Hand-over after the visit to the demolition contractor

They strip out concrete inside occupied buildings and want people kept away from the falling edge. They need a remote-controlled demolition robot: a self-propelled machine with a slewing arm that carries a concrete crusher. We expect to sell 150 a year.

What they asked for:
- In travelling order it must pass a 900 mm clear doorway, with the supply lead tied in.
- With the crusher it may weigh 2,600 kg at most; their hoists and slabs set this.
- The arm must carry 310 kg: the crusher and what it holds in its jaws.
- With that load the tool's tips must reach 4.4 m straight ahead of the slewing centre without the machine tipping.
- Through window openings the tool must go in and out in a straight line by 400 mm, on one control movement.
- The arm must swing to any side without the machine being moved.
- The crusher must take 380 mm of wall between its tips, and press with 380 kN deep in its jaws.
- It runs indoors from the site's red 63 A sockets (IEC 60309, 400 V three-phase), with 22 kW of drive.
- It travels at 2.5 km/h and climbs ramps of 20°.
- The operator stands up to 80 m away. The hand-held transmitter is a separate purchase; only its receiver goes on the machine.
- An emergency stop must work from the transmitter and at the machine, and no single fault may defeat it.
- Air up to 35 °C, concrete dust, spray water, knocks from rubble.

The build cost should stay under 80,000 euros each at this volume. Processes and suppliers are open.

The designer's answer:

**Standing up in a doorway's width**

The doorway and the reach pull against each other, so I start there. Two 230 mm rubber tracks at 550 mm centres make the machine 780 mm wide. With 310 kg at the end of a long arm, I estimate that the whole machine's centre of mass lies some 0.92 m ahead of the slewing axis at 4.4 m of reach. The tracks' front axle is only 575 mm out. Ballast at the slewing centre would have to bring the machine to 2,330 × 0.918 / 0.575 = 3,700 kg, far over the limit. So I use four folding outriggers, splayed 4°, whose pads end 1,015 mm from the centre.

Each leg has a 90 mm cylinder. At 200 bar it gives 6,360 mm² × 20 MPa = 127 kN on an 86 mm lever, or 10.9 kNm. The foot is 554 mm out from the pivot, so it can lift 19.7 kN. Over one end two legs share 23 kN, 11.5 kN each. The leg folds through 120° and stands inside the tracks' width. Lock valves hold it, and a 3 mm guard covers the cylinder.

The power unit could sit in the chassis, which would keep the supply lead still. But only 320 mm remains between the tracks, and a 22 kW motor has a 350 mm flange. It goes on top, behind the arm, and slews with it as a counterweight. Only pressure, return, load sense and a four-way slip ring then pass down through the centre. The price is that the supply cable follows the tower, and the operator must watch it. He may stand 80 m off, so the manual allows only sockets whose residual-current device cuts the cable off when it is damaged.

**The arm**

Three parts fold compactly. With arm 1 on its front stop the tips reach 533 + 638 + 1,941 + 800 + 990 = 4,900 mm. A second part of fixed length could be made 500 mm longer and reach as far. But a straight thrust would then need three joints steered together, with angle sensors and software. A telescope of 500 mm does it on one lever, and draws in for travel.

Its inner tube is 130 × 100 × 8. Fully out, the tool and arm 3 bring about 7.7 kNm to the mouth; over a section modulus of 104 cm³ that is 74 MPa. The strips are then 345 mm apart and carry about 22 kN at the tail, on two faces of 120 × 36: 2.6 MPa. Acetal serves at the tail and greased bronze at the mouth. Welded tubes vary, so every strip is shimmed to leave 0.5 mm of play.

At full reach the load about the foot of arm 1 is (310 × 3.83 + 120 × 2.98 + 220 × 1.54 + 135 × 0.4) × 9.81 = 19 kNm, with estimated arm masses. The first cylinder, 120/60, lifts by pulling: 8,480 mm² × 20 MPa = 170 kN on 149 mm, or 25 kNm. The second, 90/50, pushes with 127 kN on 205 mm, 26 kNm, against 14 kNm, part of which the first cylinder's pull on arm 2's tail already takes. The third, 80/45, gives 16 kNm with arm 3 straight, against about 4.3.

Pushing the other way, the first cylinder drives arm 1 onto steel stops. I relieve it at 190 bar and still estimate 595 kN on the foot pin. Two 40 mm bushes would bear 149 MPa, too much for bronze; two hardened steel ones, 65 long, bear 595,000 / (50 × 130) = 92 MPa. The pin's bending stays open: reckoned between the middles of ear and bush, 297 kN × 59 mm / 12.3 cm³ = 1,430 MPa, beyond 42CrMo4. The load sits nearer the gap, so a closer sum must show whether the pin has to be thicker. Beside the stops I expect about 500 MPa in arm 1's 12 mm sides, beyond S355, so they are wear steel 450 HB, preheated for welding. That guards against yielding, not fatigue: the life of the stops' welds has to be worked out. The other arm plates are S355.

The arm and leg pivots have expanding pins of 42CrMo4: a cap draws a slit sleeve up a taper and locks the pin in the outer member, so wear stays in the greased bushes.

**Slewing**

A bought ball ring, 530 mm across with 60 inner teeth, carries the tower on twenty M16 bolts a race. The arm's 23 kNm puts 4 × 23 / (20 × 0.412) = 11 kN on the worst bolt, in the inner race. A 1,400 Nm braked motor turns a 15-tooth pinion, so the tower gets 5.6 kNm at most. On a floor 5° out of level it needs 23 × sin 5° = 2 kNm.

**Biting concrete**

The deep teeth lie 207 mm from the jaw's pivot and the cylinder works on 232 mm, so 380 kN needs 339 kN a cylinder. At the machine's 250 bar that means a 131 mm bore, heavy at the worst place. An intensifier to 500 bar lets 100 mm cylinders give 393 kN each, hence 440 kN at those teeth. Welded doublers make the frame's eyes 40 mm thick: 393 / 2 / (60 × 40) = 82 MPa under the pin. The frame's sides and the jaws are wear steel.

**Oil, current and stopping**

The 52 cm³ pump delivers about 75 l/min. At that flow 22 kW lasts to 176 bar, so the pump has a power limiter. Load-sensing valve blocks serve tower and chassis. If 30% of the power turns to heat, the 0.15 kW/K cooler runs 6.6 / 0.15 = 44 K above the air.

The motor draws 41 A through a 50 A switch and a soft starter. The cabinet's 95 W, in 25 m³/h of filtered air, warms it by some 10 K; its switch and starter are good to 60 °C. Two stop channels, each through the radio and the machine's button, drop two force-guided relays in series.

Hoses climb inside arm 1 and run along arm 2 in clamps, with loops at the foot of arm 1, at the telescope and at the tool.

**Making 150 a year**

The cost aim rules out large tools. Most structure is laser-cut plate, bent and welded, with bores finished after welding. The baseplate joins arm ears, motor pads, ring seat and bumper; as a weldment it would need dozens of pieces set true to one another. One pattern makes it a sand casting in ductile iron, with draft, cored girders and stock on the milled pads. The hood is thermoformed from 3.5 mm ASA over a single tool, because an injection mould for a part over a metre long would never pay back. Plastic also lets the radio through. Cylinders, motors, valves, ring and tracks are bought.

Track units and outrigger brackets are bolted to the chassis, and the brackets dowelled. The ring is then bolted down onto the chassis, and the baseplate to the ring from below: twelve bolts over the tracks, eight after a quarter turn. Then come the tracks, power unit, cabinet, arms from the base outward, hoses and covers. The ring's bolts can be checked later without lifting the tower.

**Check against the brief**

The model that follows has none of the four changes I call for below: a wider splay of the legs, load sensors in them, an earlier back stop for arm 1 and a holder for the supply plug. They hold up its release, as do the open sums for arm 1's foot pin and welds, and the costing.

- Doorway: met by the machine, 786 mm over the hood's lip, but not shown with the lead tied in. The lead's bow on the right has the other 114 mm, and its support arm must be turned in. The plug, 124 mm across its grips, can't hang there too, and needs a holder on top or behind.
- Mass: met, 2,294 kg with crusher.
- 310 kg at 4.4 m ahead: missed as a safe load; by sum there are about 95 mm in hand with the telescope in, but under 40 mm with it out and the tool drooping; to be tested. At the full 4.9 m only some 5 mm remain. Even 40 mm is too little: 2,330 × 0.04 / (4.4 − 1.015) = 28 kg more at the tips would topple it. The legs must splay wider and still fold inside the tracks' width; with the pads 100 mm further out it would take 2,330 × 0.14 / (4.4 − 1.115) = 99 kg. That needs some 11° of splay, and the brackets must be laid out anew for it: their ribs would stand only 148 mm apart in front of the two dowels, which need 153 to go in. The crusher's way past the front legs has to be worked out with them.
- Straight thrust: met, 500 mm.
- Swing to any side: missed. The ring turns without end, as far as the supply cable lets it, but over the sides the full load tips the machine beyond about 4.1 m with arm 1 leaning back, and 3.1 m with it right forward. No sensor prevents this; it is left to the operator. Load sensors in the legs must keep the arm from reaching or slewing further once the far legs carry too little; the threshold has to be tested. Also to be worked out are their place, in the foot pins or behind the lock valves, their cables to the chassis bus, and what the arm may still do when one of them fails.
- Crusher: met, 430 mm and 440 kN. At the tips the force is 227 kN.
- Supply and 22 kW: met for power and current, 42 of 63 A; whether the sites' sockets take the four-pin plug has to be asked.
- Speed: met, 0.864 m a turn at 330°/s is 2.85 km/h.
- Ramp: the pull is 17.5 kN against about 10 kN needed; grip and balance to be tested.
- 80 m radio: the receiver is rated for 100 m, but sits inside the steel body frame, which shades it to the right; to be tested all round.
- Stop: two monitored channels; to be tested with faults put in.
- 35 °C: to be tested; the oil may reach about 80 °C, and the cooler must grow if the seals can't bear that.
- Dust, spray and knocks: to be tested. The hood can crack and is made to be replaced; the contractor hasn't yet said whether that will do.
- Cost: not costed yet; the parts must be priced before release. Cut plate, one casting pattern, formed covers and bought hydraulics serve it.

The hoses at the foot of arm 1 bend slightly under their allowed radius when it leans right back. They will wear first. A burst would spray hot oil at up to 250 bar, so arm 1's back stop must come sooner, at an angle to be worked out; this costs some lean. An earlier stop also stands out further behind the arm, and with the arm right forward only some 20 mm lie between it and the valve block on the first cylinder, so the two must be laid out together.

design.py (build123d, millimetres) builds the pieces and their assembly, and ends with product, the parts list, where each made piece names the folder of its shop programs. Its other words: bodies: what moves as one, the first standing still; joins: how the copies of a body hold; joints: a tree, each at 0 in the pose drawn; stops: copies that meet at the end of a range; loops: pins that close a linkage; couples: gears, screws, belts and cables; cables: drawn only; order: each copy with the way it comes from, and how far; show: about six seconds of the product at work; yearly: how many are made in a year; spec: the ratings, loads, sizes and flows of such a product; drives: what moves each axis; tools: tool points with their payload; harnesses: wires and cables with their ends, holds and runs, cut to length. Part 1 of 6:

FILE: design.py
"""Remote-controlled demolition robot: tracks, four outriggers, a slewing 22 kW power unit, a three-part arm with telescope, and a concrete crusher."""

import functools
import math
from collections import defaultdict, namedtuple

from build123d import *


X, Y, Z = Vector(1, 0, 0), Vector(0, 1, 0), Vector(0, 0, 1)
CUT, KEEP, SIDES = Mode.SUBTRACT, Mode.INTERSECT, (-1, 1)  # the right side is -y
Bore = namedtuple("Bore", "at along d depth kind")  # kind: plain, reamed, counterbore, tapped (right through) or blind (tapped)
Port = namedtuple("Port", "at out d neck", defaults=[None])  # where a hose or cable of diameter d leaves its fitting; the neck is the path of its adapter
Ram = namedtuple("Ram", "bore rod tube closed stroke pin base_w rod_w valve_x valve_roll port_way")


def polar(radius, angle, centre=(0, 0)):
    return centre[0] + radius * math.cos(math.radians(angle)), centre[1] + radius * math.sin(math.radians(angle))


def bolt_circle(d, count, start=0, centre=(0, 0)):
    return [polar(d / 2, start + 360 * k / count, centre) for k in range(count)]


def grid(across, up):
    return [(a, b) for a in across for b in up]


def both(size):
    return -size, size


# Outlines run anticlockwise. (a, b) is a corner, (a, b, r) a rounded corner, ((a, b), r) an eye about that centre.

# Fasteners: ISO 261 coarse threads, ISO 273 clearance holes. Bolts are class 10.9, and all threads are set with sealing thread locker.
PITCH = {3: 0.5, 4: 0.7, 5: 0.8, 6: 1, 8: 1.25, 10: 1.5, 12: 1.75, 16: 2}
TAP_DRILL = {3: 2.5, 4: 3.3, 5: 4.2, 6: 5, 8: 6.8, 10: 8.5, 12: 10.2, 16: 14}
CLEAR = {3: 3.4, 4: 4.5, 5: 5.5, 6: 6.6, 8: 9, 10: 11, 12: 13.5, 16: 17.5}
HEX_HEAD = {6: (10, 4), 8: (13, 5.3), 10: (16, 6.4), 12: (18, 7.5), 16: (24, 10)}  # across flats, height
CAP_HEAD = {3: (5.5, 2.5), 4: (7, 3), 5: (8.5, 4), 8: (13, 6), 12: (18, 10)}  # diameter, key
SUNK_HEAD = {12: (26.9, 8)}  # diameter, key
NIPPLE, NIPPLE_THREAD = 6, 5.5  # DIN 71412 A
BUTTON_HEAD = {6: (10.5, 3.3, 4), 8: (14, 4.4, 5), 10: (17.5, 5.5, 6)}  # diameter, height, key
WASHERS = {"Washer 16": (17, 30, 3), "Heavy washer 12": (13, 30, 6), "Heavy washer 16": (17, 40, 6)}  # ISO 7089 300 HV, DIN 7349: bore, outside, thickness

# Pivots. Arm and legs have expanding pins: each cap draws a slit sleeve up the pin's taper and locks it in the outer member.
JAW_PIN, JAW_LINK_PIN, MAIN_PIN, LINK_PIN, AXLE = 80, 60, 50, 40, 30
PIN_PLAY, BOSS_PLAY, SIDE_PLAY, LEAD_IN, WELD_GAP = 0.1, 0.2, 1, 1, 0.4
PIN_BOLT, PIN_THREAD = 12, 25
CAP_RIM, CAP_T, FLUSH_CAP_D, FLUSH_CAP_T = 10, 8, 48, 7
SLEEVE_GRIP, SLEEVE_TAPER, SLEEVE_LIP, SLEEVE_SLIT, TAKE_UP = {40: 12, 50: 20, 60: 20}, 15, 1, 3, 0.8
NECK_STEP, NECK_L, NECK_DRAW = 4, 8, 0.5  # a necked pin's cap clamps one wall against its shoulder
NECK_RAMP = (1.3, 4)  # DIN 3760 lead-in behind the shoulder, for the seals' lips: rise, length
BUSH = {30: (34, 30), 40: (44, 40), 50: (55, 40), 60: (70, 60), 80: (90, 60)}  # ISO 4379: outside diameter, length
BUSH_TIGHT = 0.07  # s6 in an H7 bore
LONG_BUSH = 65  # of hardened steel, at the foot of arm 1, where the stops' force comes in
FORK_ROOM, FORK_SHIM = 3, (78, 1.2)  # a fork is as wide as its raw tube, and shims fill what its boss leaves: outside diameter, thickness
BOSS_D = {30: 70, 40: 65, 50: 80, 80: 120}
SEAL_D, SEAL_W, SEAL_SEAT, THRUST_T = 47, 7, 7.5, 3  # DIN 3760 seals and bronze washers of rollers and idlers

# Cylinders: the valve block lies at valve_x on the barrel, rolled about it, with its ports forward or backward
RAMS = {
    "Arm 1": Ram(120, 60, 135, 660, 500, MAIN_PIN, 143, 157, 330, 90, -1),
    "Arm 2": Ram(90, 50, 104, 700, 515, LINK_PIN, 115, 99, 330, 0, 1),
    "Telescope": Ram(63, 50, 75, 1135, 500, LINK_PIN, 140, 110, 0, 180, 0),
    "Arm 3": Ram(80, 45, 92, 660, 435, LINK_PIN, 128, 65, 230, 180, 1),
    "Tilt": Ram(80, 40, 92, 590, 193, LINK_PIN, 95, 129, 190, 0, -1),
    "Leg": Ram(90, 50, 102, 405, 231, LINK_PIN, 109, 75, 50, 0, -1),  # its stroke ends as the leg stands, with the barrel clear of the pivot's boss
    "Jaw": Ram(100, 56, 122, 315, 131, JAW_LINK_PIN, 159, 126, 50, 180, 0),
}
RAM_EYE, RAM_NECK, RAM_BASE, RAM_PISTON, RAM_GLAND = {40: 34, 50: 40, 60: 50}, 42, 12, 30, 60
TELESCOPE_SPACER, TELESCOPE_GLAND = 340, 160  # a tube behind the piston and a long guide keep its free rod short
RAM_VALVE = (72, 56, 32)  # length, width, height above the barrel
ARM_1_RELIEF = 190  # bar: the first cylinder pushes arm 1 onto its stop no harder than it lifts it
RAM_NIPPLES = {"Arm 1": (-90, 90), "Arm 2": (-90, -90), "Telescope": (180, 0), "Arm 3": (180, -90), "Tilt": (90, 90), "Leg": (180, -90), "Jaw": (180, None)}  # on the two eyes
# Outside diameters. The hose is compact, SAE 100R19, 280 bar: DN 10, 6 and 12 of the tight-bend grade bend to radii of 50, 40 and 70, DN 19 to 120; DN 32, SAE 100R4, to 200.
HOSE, THIN_HOSE, TOOL_HOSE, MAIN_HOSE, SUCTION_HOSE, GREASE_HOSE = 16, 12, 21, 27, 42, 8
JAW_HOSE = 12.7  # behind the intensifier: DN 6 thermoplastic hose with aramid and steel braid, which bends to a radius of 35
HOSE_GRADE = {**dict.fromkeys((HOSE, THIN_HOSE, TOOL_HOSE), ", tight-bend grade"), JAW_HOSE: ", 700 bar"}
HOSE_BORE = {HOSE: 10, SUCTION_HOSE: 32}
FITTING, ELBOW_R = 28, 1.2  # length of a crimped fitting; radius of a swept elbow, in diameters
M12, M23, SOCKET_H = 12, 23, 13  # IEC 61076-2 round sockets
TWIN_CLAMP, TWIN_CLAMP_Y = (114, 56, 30, 48), 30  # width, height of its two halves, length, bore for a sleeved bundle
CLAMP_PLATE_T = 6  # the tower's clamp is bolted from below, so it opens with the first cylinder in place

# Tracks: rubber, 230 x 72 x 42
TRACK_Y, TRACK_W, TRACK_PITCH = 275, 230, 72
WHEEL_Z, SPROCKET_X, IDLER_X = 235, -505, 575
TRACK_R, CARCASS, LUG_H = 135, 22, 18
LUG = [(-22, 0), (22, 0), (13, LUG_H + 4), (-13, LUG_H + 4)]
HORN, HORN_Y = [(-8, -20), (8, -20), (15, 2), (-15, 2)], (23, 38)
POCKET = (30, 30, 18)  # for a sprocket tooth: length, width, depth
FRAME_W, FRAME_T, FRAME_TOP, FRAME_SLOPE, FRAME_BEND = 170, 8, 325, 34, 18
FRAME_GAP = FRAME_W - 2 * FRAME_T
FRAME_REAR, FRAME_ROOF_END, FRAME_FRONT, FRAME_FOOT, FRAME_FORK_TOP = -295, 430, 630, 170, 276
ROLLER_X, ROLLER_D = (-210, 55, 320), 100
ROLLER_Z = WHEEL_Z - TRACK_R + ROLLER_D / 2
ROLLER_W, ROLLER_WAIST, ROLLER_GROOVE, ROLLER_TAB = FRAME_GAP - 2 * THRUST_T - SIDE_PLAY, 54, 84, 30
FRAME_PAD_X, FRAME_PAD = (-77, 170), (120, 96, 40)
FRAME_BOLTS, FRAME_BOLT_Z, ACCESS_D = grid(both(34), both(22)), 221, 36
FRAME_WINDOW = (526, 552, 192, 256, 12)
FRAME_COVER, FRAME_COVER_T, FRAME_COVER_SCREWS = (-240, 270, 178, 274, 8), 3, grid((-222, 252), (208, 256))
DRIVE_PLATE, DRIVE_PLATE_T = [((SPROCKET_X, WHEEL_Z), 106), (-300, FRAME_FOOT + 8), (-170, FRAME_FOOT + 8, 10), (-170, 272, 10), (-300, 272)], 25
DRIVE_HUB, DRIVE_FLANGE, DRIVE_TAIL = 140, 200, 100
DRIVE_BOLTS, SPROCKET_BOLTS = bolt_circle(174, 8), bolt_circle(170, 9)
SPROCKET_TEETH, SPROCKET_T = 12, 25  # the track lies on the roots, and the tips stay clear of its pockets' floors
SPROCKET_TOOTH = [(TRACK_R - 5, -14), (TRACK_R + 15, -7, 4), (TRACK_R + 15, 7, 4), (TRACK_R - 5, 14)]
IDLER_T, IDLER_HOLES, IDLER_HOLE_D = 40, bolt_circle(150, 5), 56
IDLER_HUB_L, IDLER_FORK_W, IDLER_FORK_T, IDLER_SLIDE = 96, FRAME_GAP - 4, 50, 53  # the slide has room for plate, welds and paint
IDLER_GAP = IDLER_HUB_L + 2 * THRUST_T + SIDE_PLAY
IDLER_PRONG = [(-180, -IDLER_FORK_W / 2), (32, -IDLER_FORK_W / 2), (32, -IDLER_GAP / 2), (-52, -IDLER_GAP / 2, 10), (-80, -25, 10), (-142, -25, 10)]
IDLER_FORK = IDLER_PRONG + [(x, -y, *r) for x, y, *r in IDLER_PRONG[::-1]]
IDLER_SET_SCREW = [((IDLER_FORK_W + IDLER_GAP) / 4, 0)]
IDLER_RAIL, IDLER_RAIL_X = (140, 20, 12), 445
ABUTMENT_X, ABUTMENT_T, TENSIONER_D, TENSIONER_SPIGOT = 275, 15, 60, 25
TENSIONER_OUT, TENSIONER_TAIL, TENSIONER_HOSE_AT, TENSIONER_HOSE_HOLE = 55, 22, (90, WHEEL_Z), 30
TENSIONER_BAR = 100  # from a reducing valve in the chassis valve block

# Chassis
CHASSIS_W, CHASSIS_T, CHASSIS_END, CHASSIS_END_T = 300, 12, 710, 20
CHASSIS_IN = CHASSIS_W / 2 - CHASSIS_T
BELLY_Z, CHASSIS_TOP, END_FOOT, END_TOP = 165, 455, 250, 526
BELLY, BELLY_T = [(-CHASSIS_END, END_FOOT), (-590, BELLY_Z), (590, BELLY_Z), (CHASSIS_END, END_FOOT)], 8
DECK, DECK_T, DECK_BEND = [(240, CHASSIS_TOP), (640, CHASSIS_TOP), (690, END_TOP), (CHASSIS_END + CHASSIS_END_T, END_TOP)], 3, 6
DECK_SCREWS, DECK_SCREW_Y = [(300, CHASSIS_TOP), (CHASSIS_END + CHASSIS_END_T / 2, END_TOP)], CHASSIS_IN + CHASSIS_T / 2
BELLY_DRAINS, BELLY_DRAIN_D = grid((-400, 0, 545), both(100)), 24
END_WINDOW = (-100, 100, 448, 504, 20)  # for the legs' hoses
BULKHEAD_X, BULKHEAD_WINDOW = 190, (-105, 105, 195, 405, 30)
SHELF_Z, SHELF_T, SHELF_W, UNION_BOLTS = 330, 8, 140, grid(both(45), both(60))
SEAT_D, SEAT_BORE, SEAT_T = 450, 350, 24
SEAT_CLAMP_HOLES = grid(both(120), both(165))  # to hold it on the mill

# Outriggers
LEG_X, LEG_SPLAY, LEG_PITCH, LEG_FOLD = 860, 4, -36, 120
LEG_W, LEG_T, LEG_TOP, LEG_SLOPE = 170, 8, 158, 38
LEG_ROD_PIN, FOOT_PIN, FOOT_PIN_Z = (535, 56), (636, 67), 60
LEG_PIVOT = (250, FOOT_PIN_Z - polar(FOOT_PIN[0], LEG_PITCH)[1] - polar(FOOT_PIN[1], LEG_PITCH)[0])
LEG_RAM_PIN, LEG_PIVOT_L = (223, 512), LEG_W - 2 * LEG_T - SIDE_PLAY
LEG_ROOF, LEG_END, LEG_END_T = (275, 676), 104, 5
LEG_SIDE = [((0, 0), 48), (370, -34, 300), (FOOT_PIN, 40), (LEG_ROOF[1], LEG_TOP + 1), (LEG_ROOF[0], LEG_TOP + 1), (LEG_ROOF[0], 84, 25)]
LEG_WEB, LEG_WEB_RISE, LEG_WEB_L = (66, -33), 2.4, 300  # it ties the two sides under the cylinder, and runs on under the roof as a box
LEG_BOSS, LEG_COLLAR = (65, (LEG_W - 2 * LEG_T - RAMS["Leg"].rod_w - SIDE_PLAY) / 2), (70, 15)  # diameter, length
GUARD_W, GUARD_T, GUARD_TOP, GUARD_BEND = 200, 3, 120, 68
GUARD_SIDE = [(-30, 36), (30, -30, 40), (290, -85, 30), (380, 36), (380, GUARD_TOP + 1), (-30, GUARD_TOP + 1)]
GUARD_SCREWS = [(66, 0), (106, 0)]
SKID, SKID_W, SKID_T = [(-135, 21), (-100, 8), (100, 8), (135, 21)], 150, 8
FOOT_PAD, FOOT_PAD_R = (130, 190, 8), 10
FOOT_LUG, FOOT_LUG_T, FOOT_LUG_Y = [(-62, -44), (62, -44), ((0, 0), 35)], 15, 69
BRACKET_BACK, BRACKET_BACK_T, BRACKET_FRONT = CHASSIS_END + CHASSIS_END_T - LEG_X, 20, 83
BRACKET_TOP, BRACKET_W, BRACKET_T, BRACKET_RIB_Y = 435, 270, 15, 90
BRACKET_BOLTS = grid((-66, -22, 22, 66), (287, 397)) + [(0, 342)]
BRACKET_DOWELS, DOWEL_D, DOWEL_L = grid(both(64), (342,)), 25, 50  # for the legs' twist; reamed through both plates once the bracket is bolted on
BRACKET_COVER_T, BRACKET_SCREW_Y = 3, 60
BRACKET_DECK_Z = (END_FOOT + BRACKET_T / 2, BRACKET_TOP - BRACKET_T / 2)
BRACKET_SCREWS = grid(both(BRACKET_SCREW_Y), BRACKET_DECK_Z)
CHEEK_W, CHEEK_T = 150, 20
CAP_POCKET = (FLUSH_CAP_D + 2, FLUSH_CAP_T + 1)  # the caps of the cylinder's pin are sunk, for the leg folds over them
LEG_RAM_PIN_L = CHEEK_W - 2 * CAP_POCKET[1]
BRACKET_CHEEKS = ("Bracket cheek", "Mirrored bracket cheek")
BRACKET_CHEEK = [(BRACKET_RIB_Y + BRACKET_T, END_FOOT), (185, END_FOOT, 30), (LEG_PIVOT, 46), (LEG_RAM_PIN, 42), (160, BRACKET_TOP, 20), (BRACKET_RIB_Y + BRACKET_T, BRACKET_TOP)]

# Slew: four-point ball ring with inner teeth
SLEW = -40
RING_Z, RING_H, RING_STEP, RING_D, RING_RACE = CHASSIS_TOP + SEAT_T, 55, 5, 530, 446
# The outer bolts go in from below, and come round over a track to be checked; the inner ones come round under a hole in the baseplate.
RING_INNER_PCD, RING_OUTER_PCD = 412, 490
RING_INNER_BOLTS, RING_OUTER_BOLTS = bolt_circle(RING_INNER_PCD, 20, 9), bolt_circle(RING_OUTER_PCD, 20, 9 - SLEW)
RING_ACCESS, RING_ACCESS_D = polar(RING_INNER_PCD / 2, 23), 38
MODULE, RING_TEETH, PINION_TEETH, TOOTH_SHIFT, PINION_H, BACKLASH, ROOT_R = 6, 60, 15, 0.4, 54, 0.3, 2.4
SLEW_MOTOR_TURN, PINION_Z = -74, RING_Z + 2
SLEW_MOTOR_AT = polar(MODULE * (RING_TEETH - PINION_TEETH) / 2, SLEW_MOTOR_TURN)
SLEW_SPIGOT, SLEW_FLANGE, SLEW_BOLTS = 110, 164, bolt_circle(140, 4, SLEW_MOTOR_TURN + 45)
SPLINES, SLEW_SHAFT, SPLINE_D, SPLINE_W = 8, 42, 48, 8  # ISO 14
REGISTER_W, REGISTER_H = 8, 4  # a lip round the outer ring centres the baseplate, and with it the pinion
UNION_D, UNION_NECK, UNION_FLATS, UNION_TOP = 110, 76, 60, 706
SLEW_MOTOR_H = 225
UNION_FORK, UNION_FORK_T, UNION_FORK_BOLTS = (-125, 25, -45, 45, 8), 8, grid((-108,), (0, 30))
CENTRE_SEAL_Z, CENTRE_SEAL_T = 563, 10

# Baseplate, EN-GJS-600-3: the plan is two arcs between flat sides
PLAN_W, PLAN_REAR, PLAN_FRONT, PLAN_FRONT_R, PLAN_CORNER = 780, 735, 530, 640, 110
BASE_Z, BASE_FLOOR, BASE_INSET, BASE_WALL, BASE_DRAFT = 550, 588, 15, 20, 2
BASE_RIM, BUMPER_TOP, BUMPER_X = 642, 712, (295, 327)
BASE_SEAT, BASE_BOSS, BASE_BOSS_D, PAD_Z = RING_Z + RING_H + RING_STEP, 576, 528, 592
BASE_NOTCH_X, BASE_WELL_X, BASE_CENTRE_D, RING_THREAD = 445, 140, 140, 36
BASE_SEAT_BORE = 456  # as cast, it turns round the heads of the inner ring's bolts
HOSE_BAY = (335, PLAN_FRONT, -56, 56, 12)  # between the girders: the slack of the arm's hoses hangs in it
WELL_BOLTS, FLOOR_BOLTS = [at for at in RING_OUTER_BOLTS if at[0] < BASE_WELL_X], [at for at in RING_OUTER_BOLTS if at[0] > BASE_WELL_X]
DRAINS, GATE = grid((-640, -470, -330, 365), both(200)), (80, 16)
WELL_DRAIN, WELL_DRAIN_D, TEETH_GREASER = (-283, -73), 12, polar(MODULE * RING_TEETH / 2, 60)
LIFTING_EYE = (185, 315, 596, 646, 20)
REAR_EYE, REAR_EYE_D, REAR_LUG_Y = (-688, 610), 28, (278, 300)
REAR_LUG = [(-718, BASE_Z), (-636, BASE_Z), (-640, 637, 8), (REAR_EYE, 27)]
J2, RAM_1_PIN = (533, 692), (300, 694)
ARM_1_PITCH, ARM_1_RANGE = 130.5, (-88, 12)  # forward it stops on the flanks of its own ears, backward on flats of the cylinder's ears
EAR_STEP = 652  # the ears' faces are milled down to here
ARM_EAR, ARM_EAR_Y = [(350, BASE_Z), (505, BASE_Z), (J2, 56)], (80, 130)
RAM_EAR_R, RAM_EAR_Y = 52, (72, 100)
BACK_STOP = [polar(along, ARM_1_PITCH + ARM_1_RANGE[1], polar(RAM_EAR_R, ARM_1_PITCH + ARM_1_RANGE[1] - 90, RAM_1_PIN)) for along in both(20)]
RAM_EAR = [(240, BASE_Z), (440, BASE_Z), *BACK_STOP, (RAM_1_PIN, RAM_EAR_R)]
GIRDER, GIRDER_Y = [(215, BASE_Z), (BASE_NOTCH_X + 12, BASE_Z), (BASE_NOTCH_X + 8, EAR_STEP - 4), (270, EAR_STEP - 4, 20)], (66, 160)  # joins the ears and leads into the ring
GIRDER_POCKET, GIRDER_POCKET_TOP = (266, 435, 88, 140, 16), 628  # cored out from below
EAR_CUTTER = 20
EAR_FACES = [(*span, side * y, side * way) for span, faces in (((445, 600), ARM_EAR_Y), ((236, 395), RAM_EAR_Y)) for y, way in zip(faces, SIDES) for side in SIDES]
POSTS, POST_D, PAD_R, PAD_LEAN = grid((-560, 240), both(332)), 30, 15, 0.06

# Power unit
MOTOR_AT = (-160, 172, PAD_Z + 180)  # middle of the flange face
MOTOR_L, MOTOR_D, MOTOR_FLANGE, MOTOR_SPIGOT, MOTOR_SHAFT = 470, 320, 350, 250, (48, 110)
MOTOR_FEET, MOTOR_FOOT_T, MOTOR_BOLTS = grid((-362, -121), both(139.5)), 18, bolt_circle(300, 4, 45)  # IEC 60072: feet of frame 180M, flange FF300
BELL_L, PUMP_PILOT, PUMP_BOLTS, PUMP_SHAFT = 210, 101.6, grid((0,), both(73)), (25.4, 46)  # SAE B two-bolt
PUMP_L, PUMP_W, PUMP_BLOCK_X = 190, 140, 148
PUMP_BLOCK = [(60, 0), (60, -86, 8), (PUMP_BLOCK_X, -86, 8), (PUMP_BLOCK_X, -162, 4), (PUMP_L, -162, 8), (PUMP_L, 0)]
TANK_SIDE = [(-505, PAD_Z + 6), (-85, PAD_Z + 6), (-85, 880), (-318, 1050), (-505, 1050)]  # the slope clears the first cylinder with arm 1 right back
TANK_Y, TANK_T, TANK_FLOOR_T, TANK_BEND = (-205, -8), 3, 6, 6
TANK_BOLTS, TANK_FLOOR = grid((-522,), (-180, -40)) + grid((-68,), (-180, -125)), (-538, -52)
TANK_DRAIN, TANK_DRAIN_HOLE = (-450, -105), 50
# The oil stands at the upper glass with all rods in (20 l), and at the lower with all out. The 11 l of air above take the rods' 6.9 l and 1.6 l of warming.
OIL_LEVELS, SIGHT_Y = (855, 768), -100
DOWN_PIPE, SENDER_L = (32, 360), 320  # both reach under the lowest level
TANK_SOCKET, SEALING_RING_T = (20, 32, 15), 1.5  # M20 x 1.5: thread, outside diameter, length
FILTER_AT, FILTER_D, FILTER_BOLTS, SENDER_AT, SENDER_D = (-420, -130), 80, grid(both(56), (0,)), (-346, -166), 16
SUCTION_X, SUCTION_Z, DRAIN_AT = -112, 640, (-35, 735)
COOLER, COOLER_DEEP, FAN_D, FAN_DEEP = (-255, 20, 648, 938), 62, 255, 40
COOLER_BOLTS = grid((-243, 8), (660, 918))
VALVE, VALVE_SECTIONS, VALVE_SECTION_W = (94, 350, -262, -168, PAD_Z + 10, 736), 8, 32
VALVE_BOLTS = [(165, -244), (336, -244), (336, -186)]
# The outlets on its inner face leave 12 or more between the nuts' corners, and the lowest row stands out on long adapters.
VALVE_COLUMNS, OUTLET_Z, LONG_ADAPTER = [(114, 49), (156, 38), (194, 38), (229, 33)], 618, 30  # place and pitch of each column
CHASSIS_RETURN_Z, CHASSIS_SENSE_Z, UNION_PORT_TURNS = 655, 616, (55, 240)
BASE_VALVE, BASE_VALVE_BOLTS = (290, 500, -70, 70, BELLY_Z + BELLY_T, 310), grid((315, 475), both(45))
GREASE_PUMP_AT, GREASE_PUMP_BOLTS = (330, 250), grid((0,), both(56))  # it greases the slewing ring's teeth

# Covers
HOOD_Z, HOOD_TOP, HOOD_CROWN_X, HOOD_CROWN_R = 820, 1122, -480, 2600
HOOD_SHOULDER, HOOD_DRAFT, HOOD_WALL, HOOD_LIP, HOOD_EDGE_R, HOOD_BLEND = 90, 4, 3.5, 3, 25, 14
HOOD_EDGE = [(-780, 964), (-155, 958), (238, 912), (256, 870), (378, 834), (440, 866), (580, 880)]
HOOD_SLOT = (-355, 700, -125, 125, 60)
FILLER_HOLE = 110  # over the filter and its filler
HOOD_POSTS, HOOD_SEAT_X, HOOD_SEAT_Y, HOOD_SEAT_D = (135, 55), (-470, 140), 270, 36  # under sunk screw seats
COVER_Y, COVER_DEEP, COVER_WALL, COVER_DRAFT, COVER_EDGE_R, COVER_LIP, PANEL_H = 362, 22, 3.6, 35, 4, 2, 12
COVER = [(-455, 648, 30), (290, 648, 30), (374, 828, 30), (250, 864, 8), (233, 895, 30), (-250, 952, 600), (-518, 955, 30), (-518, 770, 60)]
COVER_RECESS = [(-205, 714, 25), (148, 704, 15), (188, 850, 15), (-340, 890, 15)]
COVER_PANEL = [(-160, 734, 22), (82, 726, 22), (126, 835, 22), (-198, 859, 22)]
COVER_WASHER = (20, 2)  # outside diameter, thickness
COVER_SCREWS = [(-285, 863), (160, 830), (120, 728), (-194, 746)]
BODY_FRAME_T, BODY_FRAME_BEND, BODY_FRAME_TOP = 8, 12, 950
HOOD_SEATS = [(x, BODY_FRAME_TOP + post + HOOD_WALL) for x, post in zip(HOOD_SEAT_X, HOOD_POSTS)]
TIE_X, TIE_Y, TIE_HOLES, TIE_HOLE_D = (-400, -200, 60), 272, both(9), 7  # for cable ties
BODY_FRAME_FOLD = [(300, BASE_RIM), (COVER_Y, BASE_RIM), (COVER_Y, BODY_FRAME_TOP), (250, BODY_FRAME_TOP)]
BODY_FRAME = [(-585, 640), (-535, 640), (-535, 665), (200, 665), (200, 640), (280, 640), (280, 665), (312, 720), (350, 720), (350, 850), (180, 925), (180, 952), (-520, 952), (-520, 925), (-545, 925), (-545, 682), (-585, 682)]
BODY_FRAME_WINDOW = (-490, -320, 700, 900, 25)  # on the left, beside the motor
BODY_FRAME_VENT = (60, 185, 898, 914, 7)  # behind the air slot between hood and side cover
BODY_FRAME_ARCH = (-488, -72, -PLAN_W / 2, -336, 4)  # on the right, for the cabinet's lid
GRILLE_X, GRILLE_T, GRILLE_BEND, GRILLE_Z = -675, 3, 6, (646, 956)
GRILLE = [(-521, COVER_Y + GRILLE_T), (-604, COVER_Y + GRILLE_T), (GRILLE_X, 262), (GRILLE_X, -262), (-604, -COVER_Y - GRILLE_T), (-521, -COVER_Y - GRILLE_T)]
GRILLE_ROWS, GRILLE_SLOT = range(680, 900, 15), (112, 11)
GRILLE_SLOTS = grid((-177, -59), GRILLE_ROWS) + grid((59, 177), GRILLE_ROWS[:-2])
GRILLE_SCREWS, LEAD_HOLE, LEAD_HOLE_D = [(-532, 760), (-532, 900)], (-578, 705), 34
HOOP_D, HOOP_WALL, HOOP_Y, HOOP_BEND, HOOP_Z = 25, 3, 202, 60, (650, 940)
STOP_AT, STOP_HOLE = (70, 896), 22.3  # IEC 60947-5-1 panel hole
LAMP_PANEL, LAMP_PANEL_Z, LAMP_PANEL_T, LAMP_PANEL_BEND = [(300, BODY_FRAME_T - COVER_Y), (393, BODY_FRAME_T - COVER_Y), (500, -138)], (720, 866), 6, 20
LAMP_PANEL_SCREWS, LAMP_ALONG, LAMP_Z, LAMP_D, LAMP_SCREWS = [(316, 765), (316, 820)], 140, 785, 84, grid(both(54), (0,))
MAST_AT, MAST_D, MAST_HOLE, MAST_H, LEAD_ARM_TURN = (-300, -295), 40, 46, 215, -62
LEAD_ARM, LEAD_ARM_W, LEAD_ARM_T = [(-45, -1), (300, -1), (300, 30), (215, 80, 30), (-45, 80, 30)], 90, 4
LEAD_GLANDS, LEAD_D = (100, 272), 23.5
PLUG_TOP, PLUG_LEAN = (-300, -520, 845), 16  # IEC 60309, 63 A
PLUG = [(0, 0), (0, -165), (48, -165), (48, -120, 10), (36, -70, 20), (26, -35), (26, -8), (18, 0)]
PLUG_RING = [(0, -165), (0, -225), (52, -225), (60, -215), (60, -175), (52, -165)]
COUPLER = [(0, -225), (0, -378), (18, -378), (26, -370), (26, -345), (38, -310, 20), (48, -265, 10), (48, -225)]
PLUG_RIBS, RING_RIBS, COUPLER_RIBS = (12, 26, -11, 22), (20, 60, -178, 34), (12, 26, -347, 21)  # grips: count, radius, top, length

# Electrics
CABINET, CABINET_T, CABINET_BEND, CABINET_FOOT = (380, 335, 120), 4, 8, (55, 72)
CABINET_AT = (-280, -211, PAD_Z + CABINET[1] / 2)  # middle of its back
CABINET_BOLTS, TAB, TAB_T = grid(both(CABINET[0] / 2 + 42), (68, 108)), 16, 10
CABINET_MOUTH, LID_W, LID_T, LID_Z = (348, 303, 6), 404, 5, CABINET[2] + CABINET_T + TAB_T
LID_SCREWS = grid(both((LID_W - TAB) / 2), (-95, 130))
GASKET_W, GASKET_T = 10, 14  # the lid bears on its tabs when the foam is squeezed by 29%
LID_BOSS, LID_BOSS_T = 24, COVER_Y + CABINET_AT[1] - LID_Z - LID_T
LID_BOSSES = [(x - CABINET_AT[0], z - CABINET_AT[2]) for x, z in COVER_SCREWS if x < BODY_FRAME_ARCH[1]]  # for the side cover's rear screws
GLAND_HOLE, GLAND_H, LOOM_D = 32.5, 30, 18  # the two looms' glands have inserts with a hole for each cable
CABINET_GLANDS = {"mains": (-1, -55, 50), "motor": (-1, 120, 63), "tower": (1, 110, 88), "bus": (1, 55, 88)}  # wall, height, distance from the back
# A filter fan blows 25 m3/h in at the front, by the hood's slot, and a mat keeps the tank's heat off: 95 W leave the inside 10 K over the air outside.
VENTS = {-1: ("Exit filter", (35, 62), 14), 1: ("Filter fan", (-70, 62), 30)}  # by wall: height and distance from the back; depth
VENT_HOLE, VENT_W, VENT_FLANGE, VENT_SCREWS, HEAT_MAT_T = 76, 80, 100, grid(both(43), both(43)), 5
DEVICES = {  # middle on the back wall; width, height, depth
    "Main switch": ((-100, 30), (54, 70, 70)),
    "Contactor": ((-40, 20), (55, 114, 120)),
    "Soft starter": ((20, 10), (56, 125, 125)),
    "Circuit breaker": ((72, -65), (36, 80, 70)),
    "Power supply": ((128, -55), (62, 124, 125)),
}
DEVICE_FOOT, SWITCH_SHAFT, HANDLE_SCREWS = (14, 4), 8, grid(both(26), (0,))
HANDLE_H, HANDLE_HOLE = 40, 84  # the handle stands through the right side cover
HANDLE_AT = (CABINET_AT[0] + DEVICES["Main switch"][0][0], CABINET_AT[2] + DEVICES["Main switch"][0][1])
EARTH_SCREWS, LID_EARTH = [(-110, -125), (-160, 40), (0, -125)], (-30, -70)
BOARD, BOARD_AT, BOARD_HOLES, BOARD_STANDOFF = (120, 100, 1.6), (113, 85), grid(both(55), both(45)), 10
BUS = ["GND", "CANH", "CANL"]
BOARD_PLUGS = {  # the nets of each lead, in the order of the plug's pins
    "J1": {"supply": ["+24V", "GND"]},
    "J2": {"coil": ["SAFE24", "COIL"], "run": ["SAFE24", "RUN"], "mirror": ["DROPPED", "READY"]},
    "J3": {
        "fan": ["FAN24", "FAN"],
        "right lamp": ["AUX24", "LAMPS"],
        "left lamp": ["AUX24", "LAMPS"],
        "grease": ["AUX24", "GREASE"],
        "stop": ["RADIO_A", "STOP_A", "RADIO_B", "STOP_B"],
        "sender": ["LOGIC24", "LEVEL", "GND", "TEMP"],
    },
    "J4": {"driver": ["SAFE24", *BUS], "slip ring": ["CHASSIS24", *BUS], "radio": ["LOGIC24", *BUS], "radio stop": ["RADIO_A", "RADIO_B"]},
}
MODULES = {"Valve driver": ((20, 725), (150, 90, 38)), "Radio receiver": ((60, 850), (100, 60, 34))}  # on the right body frame

# Arm 1: x from J2 to J3, its front face toward -z
ARM_1_L, ARM_1_W, ARM_1_T, ARM_1_BOSS_L, WEB_T = 865, 140, 12, 2 * ARM_EAR_Y[0] - FORK_ROOM, 8
RAM_2_PIN, STOP_T = (-93, -125), 30
ARM_1_SIDE = [((0, 0), 66), (RAM_2_PIN, 48), (70, -98, 150), (290, -72, 600), ((ARM_1_L, 0), 58), (520, 70, 900)]
ARM_1_WEBS, ARM_1_WEB_L, ARM_1_CLAMP_X = [(75, -52), (260, 31)], 535, 660  # where the front and the rear web begin

# Arm 2: x from J3 along the tubes
ARM_2_PITCH, TUBE_Z = 3.3, 115
OUTER_TUBE, OUTER_TUBE_X = (160, 130, 8, 12), (60, 1190)
ARM_2_W = OUTER_TUBE[0] + 2 * CHEEK_T  # width, height, wall, corner
INNER_TUBE, INNER_TUBE_X = (130, 100, 8, 12), (215, 1320)
RAM_1_ROD_PIN, TELESCOPE_PIN, RAM_2_ROD_PIN = (-155, 4), (117, TUBE_Z), (335, 0)
TELESCOPE_ROD_PIN = (TELESCOPE_PIN[0] + RAMS["Telescope"].closed, TUBE_Z)
ARM_2_CHEEK = [(RAM_1_ROD_PIN, 52), ((0, 0), 68), (200, 64, 80), ((500, TUBE_Z), 51), (20, 166, 70), (-45, 64, 40)]
ARM_2_SLOTS = [(200, 335, 99, 131, 15), (390, 515, 99, 131, 15)]
ARM_2_LUG, LUG_W = [(245, 50), (RAM_2_ROD_PIN, 44), (480, 50)], 140
COLLAR, COLLAR_T = (190, 160, 20), 20
WIPER_T, WIPER_SCREWS = 3, grid(both(45), both((COLLAR[1] + OUTER_TUBE[1]) / 4))
PAD, PAD_Y, PAD_HOLES, TAIL_PAD_X, MOUTH_PAD_X = (120, 36, 6), 35, grid(both(35), (0,)), 280, 1125  # wear strips: length, width, corner
# The tubes are gauged after welding, and every strip is shimmed, 0 to 3.5, to leave the play at the tightest place
# Over a shim thicker than 2, the mouth's strips take M8x14 screws for the M8x12
PAD_T, PAD_PLAY, PAD_SPIGOT, PAD_TIGHT = 5, 0.5, (16, 8), 0.1
PAD_SHIM_T = (OUTER_TUBE[0] - INNER_TUBE[0]) / 2 - OUTER_TUBE[2] - PAD_T - PAD_PLAY
TELESCOPE_PORTS, PORT_FACE, PORT_HOLE = grid((68,), both(30)), 40, 30  # on the cylinder's foot
PORT_THREAD, PORT_STEM = (14, 12), 38  # ISO 6149 M14 x 1.5, and the length that brings each hose nut outside the tube
SADDLE_X, SADDLE_L, SADDLE_T, SADDLE_Z = 860, 160, 5, (70, 255)
J4, RAM_3_PIN = (1441, 70), (586, -81)
CRADLE = [(RAM_3_PIN, 44), (700, -85, 100), (1010, -95, 200), (1270, -115, 150), (J4, 56), (1320, 166, 40), (1205, 166, 10), (1205, 22, 12), (630, 22, 50)]
CRADLE_WEB, CRADLE_WEB_L = (680, 16), 380
HOSE_EYE = (86, 55, 30)  # clamp block: height, reach, length; its halves are drawn as one
HOSE_SEATS = {"Tool": (13, 40), "Tilt": (13, 14), "Turn": (-13, 40), "Arm 3": (-13, 14)}  # height and reach of each hose's own bore
CLAMPED = {"Saddle hose clamp": list(HOSE_SEATS), "Cradle hose clamp": list(HOSE_SEATS)[:3]}
HOSE_EYE_Y = OUTER_TUBE[0] / 2 + SADDLE_T
HOSE_EYE_BOLTS, HOSE_EYE_AT = grid((0,), both(33)), {"arm 2": (SADDLE_X, 120), "cradle": (1310, 105)}

# Arm 3, tool linkage and hitch
ARM_3_L, ARM_3_PITCH, ARM_3_W, ARM_3_T, ARM_3_BOSS_L = 800, -27.3, 120, 12, INNER_TUBE[0] - FORK_ROOM
TILT_RAM_PIN, RAM_3_ROD_PIN, LINK_PIVOT = (45, 92), (179, -162), (635, 0)
ARM_3_SIDE = [((0, 0), 56), (120, -128, 40), (225, -108, 60), (295, -66, 80), ((ARM_3_L, 0), 48), (620, 63, 600), (150, 63, 40), (TILT_RAM_PIN, 42)]
ARM_3_WEBS, ARM_3_WEB_L = [(70, -48), (70, 22)], 525
ARM_3_LUG, ARM_3_LUG_T, ARM_3_LUG_W = [(95, -52), (RAM_3_ROD_PIN, 42), (290, -52)], 15, ARM_3_W - 2 * ARM_3_T
LINK_TURN, LINK_L, LINK_ROD_PIN, LINK_W, LINK_T = 39, 300, polar(225, 17), 170, 20
LINK_BORES, LINK_BOSS_L = [(0, 0), LINK_ROD_PIN, (LINK_L, 0)], LINK_W - 2 * LINK_T - SIDE_PLAY
CURVED_LINK = [((0, 0), 38), (168, 46, 100), ((LINK_L, 0), 38), (LINK_ROD_PIN, 40), (110, 100, 200)]
SHORT_LINK_L, SHORT_LINK_T, SHORT_LINK_W, ROCKER_L = 170, 25, 100, 140
TOOL_PITCH, HITCH_W, HITCH_T, HITCH_DROP, TOOL_X = 9, 260, 20, 108, 66
HITCH_PLATE = (-42, 200, -140, 140, 12)
HITCH_BOSS_L, HITCH_WINDOW, HITCH_SLOT = 45, [((58, 58), 16), ((92, 20), 24)], [((28, -62), 11), ((88, -62), 11)]
HITCH_BOLTS = grid(both(90), both(36)) + grid((0,), both(82))

# Crusher: z up, 0 at the top of its head plate, x across. At 500 bar each cylinder gives 393 kN, which is 440 kN at the inner teeth; the tips open from 25 to 430.
CRUSHER_TURN, ROTATOR_D, ROTATOR_H = -15, 270, (34, 26)
HEAD_L, HEAD_T, HEAD_BOLTS = 280, 20, grid((-92, 0, 92), both(52))
CRUSHER_W, CRUSHER_T, SHIELD_T = 200, 20, 8
DOUBLER_T = 20
CRUSHER_PIN_L = CRUSHER_W + 2 * DOUBLER_T
MANIFOLD, MANIFOLD_Z = (-66, 66, -26, 26, 8), -HEAD_T - 1  # the rotator's ground port face stands through the head
OIL_WAYS, OIL_WAY_D, O_RING, O_RING_SEAT = grid(both(14), (0,)), 10, (14, 2.5), 1.9  # ISO 3601
JAW_RAM_PIN, JAW_PIVOT, JAW_ROD_PIN = (222, 0), (62, -400), (243, -38)
JAW_OPEN, JAW_WIDEST, JAW_T = 21, 29.2, 60
JAW_EYE, JAW_ROD_EYE = ((0, 0), 60), (JAW_ROD_PIN, 52)
CRUSHER_PIVOTS = grid(both(JAW_PIVOT[0]), JAW_PIVOT[1:])
CRUSHER_SIDE = [*[(at, 80) for at in CRUSHER_PIVOTS], (228, -250, 300), (JAW_RAM_PIN, 66), (140, 0, 30), (-140, 0, 30), ((-JAW_RAM_PIN[0], 0), 66), (-228, -250, 300)]
CRUSHER_CLAMP_HOLES = grid(both(205), (-190,))  # to hold it on the mill
SHIELD = [((0, -190), 135), (150, -25, 20), (-150, -25, 20)]
CRUSHER_WINDOW = [((0, -195), 100), (120, -55, 50), (-120, -55, 50)]  # behind the shield, to keep the tool light
JAW = [(-49.5, -402), (47, -378, 120), (171, -302, 250), (255, -190, 200), JAW_ROD_EYE, (123, -25, 120), JAW_EYE, (-52, -66), (-52, -172), (-20, -188, 10), (-47, -207), (-47, -219), (1, -262, 15), (1, -335, 15), (-49.5, -388)]
JAW_WINDOW = [((121, -218), 37), ((173, -140), 38)]
JAW_CLAMP_HOLES = [(90, -90), (60, -290)]  # to hold it on the mill
JAW_BOSS_L, JAW_SHIM, SHIM_PLAY = 46, (100, 3.8), 0.1  # the shims take up plate and welds, and set the blades' gap
BLADE, BLADE_T, BLADE_PLAY, BLADE_BEVEL, BLADE_SCREWS = (-67, -9, -160, -80), 25, 0.4, 80, [(-31, -140), (-31, -100)]
BLADE_SEAT = (BLADE[0] - 10, BLADE[1], BLADE[2] - 9, BLADE[3] + 9, 9)
KEEPER, KEEPER_TAIL = [((0, 0), 48), ((76, 0), 15)], (76, 0)
KEEPER_TURNS = ((JAW_RAM_PIN, -95), (JAW_PIVOT, 35))
PIVOT_TAILS = [polar(KEEPER_TAIL[0], 90 - side * (90 - KEEPER_TURNS[1][1]), at) for side, at in zip(SIDES, CRUSHER_PIVOTS)]
DOUBLERS = {  # welded all round on the frame's eyes: outline, pin, its places, the keepers' bolts
    "Eye doubler": ([((0, 0), 56), (KEEPER_TAIL, 20)], JAW_LINK_PIN, [(0, 0)], [KEEPER_TAIL]),
    "Pivot doubler": ([*[(at, 70) for at in CRUSHER_PIVOTS], *[(at, 21) for at in PIVOT_TAILS[::-1]]], JAW_PIN, CRUSHER_PIVOTS, PIVOT_TAILS),
}
INTENSIFIER, INTENSIFIER_BOLTS = (-34, 34, -32, 32, -150, MANIFOLD_Z), grid(both(52), both(14))


# Sketches and features that many pieces share

def outline(nodes, plane=Plane.XZ):
    """A face through corners and round eyes, with straight tangents between them."""
    discs = [(Vector(n[0]), n[1]) if isinstance(n[0], tuple) else (Vector(n[:2]), 0) for n in nodes]
    runs = []
    for (a, ra), (b, rb) in zip(discs, discs[1:] + discs[:1]):
        out = (b - a).normalized().rotate(Axis.Z, -math.degrees(math.acos((ra - rb) / (b - a).length)))
        runs.append([a + out * ra, b + out * rb])
    ways, arcs = [(b - a).normalized() for a, b in runs], []
    for k, (node, (centre, eye)) in enumerate(zip(nodes, discs)):
        turn = math.atan2(ways[k - 1].cross(ways[k]).Z, ways[k - 1].dot(ways[k]))
        if eye:
            middle = centre + (runs[k - 1][1] - centre).rotate(Axis.Z, math.degrees(turn % math.tau) / 2)
            arcs.append(Edge.make_three_point_arc(runs[k - 1][1], middle, runs[k][0]))
        elif len(node) == 3:
            back = node[2] * math.tan(abs(turn) / 2)
            runs[k - 1][1], runs[k][0] = centre - ways[k - 1] * back, centre + ways[k] * back
            arcs.append(Edge.make_tangent_arc(runs[k - 1][1], ways[k - 1], runs[k][0]))
    face = Face(Wire.combine([Edge.make_line(a, b) for a, b in runs] + arcs, 1e-5)[0])
    return plane * (face if face.normal_at().Z > 0 else -face)


def rect(a0, a1, b0, b1, r=0, plane=Plane.XZ):
    return outline([(*corner, r) if r else corner for corner in ((a0, b0), (a1, b0), (a1, b1), (a0, b1))], plane)


def circles(centres, d, plane=Plane.XZ):
    return [plane * Pos(*centre) * Face(Wire.make_circle(d / 2)) for centre in centres]


def disc(d, plane):
    return circles([(0, 0)], d, plane)


def hexagon(flats, plane):
    return outline(bolt_circle(flats / math.cos(math.pi / 6), 6), plane)


def level(z):
    return Plane.XY.offset(z)


def station(x):
    return Plane.YZ.offset(x)


def flank(y):
    """The upright plane at y; it faces -y."""
    return Plane.XZ.offset(-y)


def folded(path, t, r, plane=Plane.XZ):
    """The section of a bent sheet: the path is one of its faces, the metal lies to the left, r is the inside radius."""
    points = [Vector(p) for p in path]
    lefts = [Z.cross(b - a).normalized() for a, b in zip(points, points[1:])]
    near, far = [path[0]], [tuple(points[0] + lefts[0] * t)[:2]]
    for p, a, b in zip(points[1:], lefts, lefts[1:]):
        q, outside = p + (a + b) * (t / (1 + a.dot(b))), a.cross(b).Z > 0
        near.append((p.X, p.Y, r + t * outside))
        far.append((q.X, q.Y, r + t * (not outside)))
    return outline([*near, path[-1], tuple(points[-1] + lefts[-1] * t)[:2], *far[::-1]], plane)


def channel(width, top, slope, t, r, plane):
    """The section of a channel that is open below and has sloping shoulders."""
    half, foot = width / 2, top - 2 * width
    return folded([(half, foot), (half, top - slope), (half - slope, top), (slope - half, top), (-half, top - slope), (-half, foot)], t, r, plane)


def holes(centres, d, depth, plane, kind="plain"):
    """Holes that go into the face lying in this plane."""
    return [Bore(plane.from_local_coords(tuple(centre)), -plane.z_dir, d, depth, kind) for centre in centres]


def holes_behind(centres, d, depth, plane, kind="plain"):
    """The same in a face that looks the other way."""
    return [bore._replace(along=plane.z_dir) for bore in holes(centres, d, depth, plane, kind)]


def across(centres, d, width, kind="plain"):
    """Holes along y, right through a piece that lies evenly about y = 0."""
    return holes(centres, d, width, flank(-width / 2), kind)


def walls(centres, d, plane, width, wall, kind="plain"):
    """Holes in line through the two walls of a hollow piece that lies evenly about this plane."""
    return holes(centres, d, wall, plane.offset(width / 2), kind) + holes_behind(centres, d, wall, plane.offset(-width / 2), kind)


def grease_way(outside, d, z=0):
    """The nipple's hole in a boss that lies along z and is bushed for this pin."""
    return [Bore(Vector(0, outside / 2, z), -Y, NIPPLE, (outside - BUSH[d][0]) / 2 + 1, "tapped")]


def drilled(bores):
    """What drills and taps take away; under a blind thread the tap drill goes on for three pitches."""
    cutters = []
    for at, along, d, depth, kind in bores:
        section = [(0, 0), (d / 2, 0), (d / 2, depth), (0, depth)]
        if kind == "blind":
            core, floor = TAP_DRILL[d] / 2, depth + 3 * PITCH[d]
            section[3:] = [(core, depth), (core, floor), (0, floor + core * math.tan(math.radians(31)))]
        cutters.append(Plane(at, z_dir=along) * Solid.revolve(outline(section), 360, Axis.Z))
    return cutters


def fittings(ports):
    """Nut and crimped sleeve of each hose end, and its adapter."""
    with BuildPart() as ends:
        for at, out, d, neck in ports:
            mouth = Plane(at, z_dir=out)
            extrude(disc(d + 4, mouth), -FITTING if neck else -FITTING - 4)
            extrude(hexagon(d + 6, mouth.offset(-FITTING * 0.6)), -FITTING * 0.3)
            if neck:
                sweep(disc(d, Plane(neck @ 0, z_dir=neck % 0)), neck)
    return ends.part.solids()


def port(on, out, d):
    """A fitting that stands on a face at this point."""
    return Port(Vector(on) + out * FITTING, out, d)


def long_port(on, out, d, rise):
    """The same on a long straight adapter."""
    top = Vector(on) + out * rise
    return port(top, out, d)._replace(neck=Edge.make_line(on, top))


def elbow(on, out, to, d, rise=10):
    """The same on a swept elbow, which rises from the face and turns to this way."""
    top, to = Vector(on) + out * rise, to.normalized()
    far = top + (out + to) * (ELBOW_R * d * math.tan(math.radians(out.get_angle(to)) / 2))
    return port(far, to, d)._replace(neck=Wire([Edge.make_line(on, top), Edge.make_tangent_arc(top, out, far)]))


def socket(on, out, d=M12):
    """A round electric socket that stands on a face at this point."""
    return Port(Vector(on) + out * SOCKET_H, out, d)


def sockets(unit):
    with BuildPart() as collars:
        for at, out, d, _ in SOCKETS[unit]:
            mouth = Plane(at, z_dir=out)
            extrude(disc(d, mouth), -SOCKET_H)
            extrude(hexagon(d + 4, mouth.offset(3 - SOCKET_H)), -5)
    return collars.part.solids()

def gear(teeth, inward, outward, thinner, plane):
    """A profile-shifted involute wheel, 20 degrees, with a tooth on +x. Its teeth reach this many modules inward and outward."""
    pitch, angle = MODULE * teeth / 2, math.radians(20)
    base, thick = pitch * math.cos(angle), MODULE * (math.pi / 2 + 2 * TOOTH_SHIFT * math.tan(angle)) - thinner
    inner, outer = pitch + MODULE * (TOOTH_SHIFT - inward), pitch + MODULE * (TOOTH_SHIFT + outward)

    def flank_at(r, k, side):
        roll = math.acos(min(base / r, 1))
        half = thick / (2 * pitch) + math.tan(angle) - angle - math.tan(roll) + roll
        return Vector(polar(r, 360 * k / teeth + side * math.degrees(half)))

    start, edges = max(base, inner), []
    for k in range(teeth):
        for side in SIDES:
            for shares in ((0, 0.08, 0.3), (0.3, 0.62, 1)):
                edges.append(Edge.make_three_point_arc(*(flank_at(start + share * (outer - start), k, side) for share in shares)))
            if start > inner:
                edges.append(Edge.make_line(flank_at(inner, k, side), flank_at(start, k, side)))
        edges.append(Edge.make_three_point_arc(flank_at(outer, k, -1), flank_at(outer, k, 0), flank_at(outer, k, 1)))
        edges.append(Edge.make_line(flank_at(inner, k, 1), flank_at(inner, k + 1, -1)))
    face = Face(Wire.combine(edges, 1e-5)[0])
    return plane * (face if face.normal_at().Z > 0 else -face)


def pitched(point, angle=0):
    """A place in the upright plane, raised by this angle."""
    return Pos(point[0], 0, point[1]) * Rot(0, -angle, 0)


def facing(at, way, x_way=None):
    return Plane(at, x_dir=x_way, z_dir=way).location


def seen_from(frame, place):
    at = (frame.inverse() * place).position
    return at.X, at.Z


# The links' frames, as the robot stands

TOWER = Rot(0, 0, SLEW)
ARM_1 = TOWER * pitched(J2, ARM_1_PITCH)
ARM_2 = ARM_1 * pitched((ARM_1_L, 0), ARM_2_PITCH - ARM_1_PITCH)
ARM_3 = ARM_2 * pitched(J4, ARM_3_PITCH - ARM_2_PITCH)
LINK = ARM_3 * pitched(LINK_PIVOT, LINK_TURN)
HITCH = ARM_3 * pitched((ARM_3_L, 0), TOOL_PITCH - ARM_3_PITCH)
ROTATOR = HITCH * Pos(TOOL_X, 0, -HITCH_DROP - HITCH_T)
CRUSHER = ROTATOR * Pos(0, 0, -sum(ROTATOR_H)) * Rot(0, 0, CRUSHER_TURN)
LINK_END = seen_from(HITCH, LINK * Pos(LINK_L, 0, 0))
LINK_SPAN = math.hypot(*LINK_END)
HITCH_PIN = polar(ROCKER_L, math.degrees(math.atan2(LINK_END[1], LINK_END[0]) - math.acos((LINK_SPAN**2 + ROCKER_L**2 - SHORT_LINK_L**2) / (2 * LINK_SPAN * ROCKER_L))))
HITCH_SIDE = [(-34, -HITCH_DROP), (190, -HITCH_DROP), (190, -10, 40), (100, 92, 30), (-30, 105, 40), (-64, 20, 60)]
CABINET_BACK = facing(CABINET_AT, -Y, X)
LAMP_FACE = Plane((*LAMP_PANEL[1], LAMP_Z), x_dir=Vector(LAMP_PANEL[2]) - Vector(LAMP_PANEL[1]), z_dir=(Vector(LAMP_PANEL[2]) - Vector(LAMP_PANEL[1])).cross(Z))
LAMP_FACE = LAMP_FACE.shift_origin(LAMP_FACE.from_local_coords((LAMP_ALONG, 0)))


def shifted(centres, by):
    return [(a + by[0], b + by[1]) for a, b in centres]


def feet(size):
    """The two screw holes of a switchgear or electronics case."""
    return grid((0,), both(size[1] / 2 + DEVICE_FOOT[0] / 2))


def on_arm_1(points, turn):
    """Points of the tower, as arm 1 sees them when it has turned this far."""
    return [seen_from(pitched(J2, ARM_1_PITCH + turn), pitched(at)) for at in points]


def front_stop():
    """A doubler round the second cylinder's pin, with a flat that lands on the ear's flank."""
    toe, (_, r) = ARM_EAR[1:]
    rise = math.degrees(math.atan2(J2[1] - toe[1], J2[0] - toe[0]) - math.asin(r / math.dist(toe, J2)))
    return [*on_arm_1([polar(along, rise, toe) for along in (60, -4)], ARM_1_RANGE[0]), (RAM_2_PIN, 40)]


def back_stop():
    (near, z), (far, _) = on_arm_1(BACK_STOP, ARM_1_RANGE[1])
    return [(near - 25, -10, 10), (far + 25, -10, 10), (far, z), (near, z)]


def keeper_places():
    return [((side * x, z), 90 - side * (90 - turn)) for (x, z), turn in KEEPER_TURNS for side in SIDES]


def pad_seats(x, size, inset=0):
    """Where the wear strips lie on a tube, looking outward: one on each side, and two each above and below."""
    seats = [(Y * side, size[0], 0) for side in SIDES] + [(Z * side, size[1], y) for side in SIDES for y in both(PAD_Y)]
    return [Plane(Vector(x, y, TUBE_Z) + out * (span / 2 - inset), x_dir=X, z_dir=out) for out, span, y in seats]


def valve_outlet(column, row, d):
    """A port on the inner face of the tower's valve block."""
    x, pitch = VALVE_COLUMNS[column]
    at = (x, VALVE[3], OUTLET_Z + row * pitch)
    return port(at, Y, d) if row else long_port(at, Y, d, LONG_ADAPTER)


def frame_holes(side):
    outer = holes if side < 0 else holes_behind
    inner = holes_behind if side < 0 else holes
    return [
        *outer(grid(ROLLER_X, (ROLLER_Z,)), AXLE, FRAME_T, flank(side * FRAME_W / 2)),
        *inner(grid(ROLLER_X, (ROLLER_Z,)), AXLE - 2 * NECK_STEP, FRAME_T, flank(-side * FRAME_W / 2)),
        *inner([at for x in FRAME_PAD_X for at in shifted(FRAME_BOLTS, (x, FRAME_BOLT_Z))], CLEAR[16], FRAME_T, flank(-side * FRAME_W / 2)),
        *outer(FRAME_COVER_SCREWS, 8, FRAME_T, flank(side * FRAME_W / 2), "tapped"),
    ]


def body_frame_holes(side):
    into, face = holes if side < 0 else holes_behind, flank(side * COVER_Y)
    modules = [at for middle, size in MODULES.values() for at in shifted(feet(size), middle)] if side < 0 else []
    covers = [(x, z) for x, z in COVER_SCREWS if side > 0 or x > BODY_FRAME_ARCH[1]]
    posts = holes_behind([at for at in POSTS if at[1] * side > 0], CLEAR[10], BODY_FRAME_T, level(BASE_RIM))
    return posts + into(covers + GRILLE_SCREWS, 8, BODY_FRAME_T, face, "tapped") + into(LAMP_PANEL_SCREWS, CLEAR[6], BODY_FRAME_T, face) + into(modules, 4, BODY_FRAME_T, face, "tapped")


# Holes that are drilled or tapped after cutting, bending or casting

HOLES = {
    "Chassis side": holes(grid(both(DECK_SCREWS[0][0]), (0,)), 6, 12, level(CHASSIS_TOP), "blind"),
    "Chassis end": [
        *holes(BRACKET_BOLTS, 16, CHASSIS_END_T, station(CHASSIS_END_T), "tapped"),
        *holes(BRACKET_DOWELS, DOWEL_D, CHASSIS_END_T, station(CHASSIS_END_T), "reamed"),
        *holes(grid((CHASSIS_END_T / 2,), both(DECK_SCREW_Y)), 6, 12, level(END_TOP), "blind"),
    ],
    "Union shelf": holes(UNION_BOLTS, 8, SHELF_T, level(0), "tapped"),
    "Ring seat": holes(RING_INNER_BOLTS, 16, SEAT_T, level(SEAT_T), "tapped") + holes(SEAT_CLAMP_HOLES, 8, SEAT_T, level(SEAT_T)),
    "Frame pad": across(FRAME_BOLTS, 16, FRAME_PAD[2], "tapped"),
    "Right track frame": frame_holes(-1),
    "Left track frame": frame_holes(1),
    "Drive plate": across(shifted(DRIVE_BOLTS, (SPROCKET_X, WHEEL_Z)), CLEAR[10], DRIVE_PLATE_T),
    "Sprocket": across(SPROCKET_BOLTS, CLEAR[8], SPROCKET_T),
    "Idler fork": across([(0, 0)], AXLE, IDLER_FORK_W) + holes(IDLER_SET_SCREW, 8, IDLER_PRONG[1][0] - AXLE / 2 + 1, station(IDLER_PRONG[1][0]), "tapped"),
    "Bracket back": holes(BRACKET_BOLTS, CLEAR[16], BRACKET_BACK_T, station(BRACKET_BACK_T)) + holes(BRACKET_DOWELS, DOWEL_D, BRACKET_BACK_T, station(BRACKET_BACK_T), "reamed"),
    "Bracket deck": holes(grid(both(BRACKET_SCREW_Y), (0,)), 6, 12, station(BRACKET_FRONT), "blind"),
    "Bracket cheek": across([LEG_RAM_PIN], LINK_PIN, CHEEK_T) + holes([LEG_RAM_PIN], *CAP_POCKET, flank(-CHEEK_T / 2), "counterbore"),
    "Mirrored bracket cheek": across([LEG_RAM_PIN], LINK_PIN, CHEEK_T) + holes_behind([LEG_RAM_PIN], *CAP_POCKET, flank(CHEEK_T / 2), "counterbore"),
    "Leg": [
        *across([(0, 0), LEG_ROD_PIN], LINK_PIN, LEG_W),
        *holes([FOOT_PIN], LINK_PIN, LEG_T, flank(-LEG_W / 2)),
        *holes_behind([FOOT_PIN], LINK_PIN - 2 * NECK_STEP, LEG_T, flank(LEG_W / 2)),
    ],
    "Leg collar": across([(0, 0)], LINK_PIN, LEG_COLLAR[1]),
    "Foot lug": across([(0, 0)], LINK_PIN, FOOT_LUG_T),
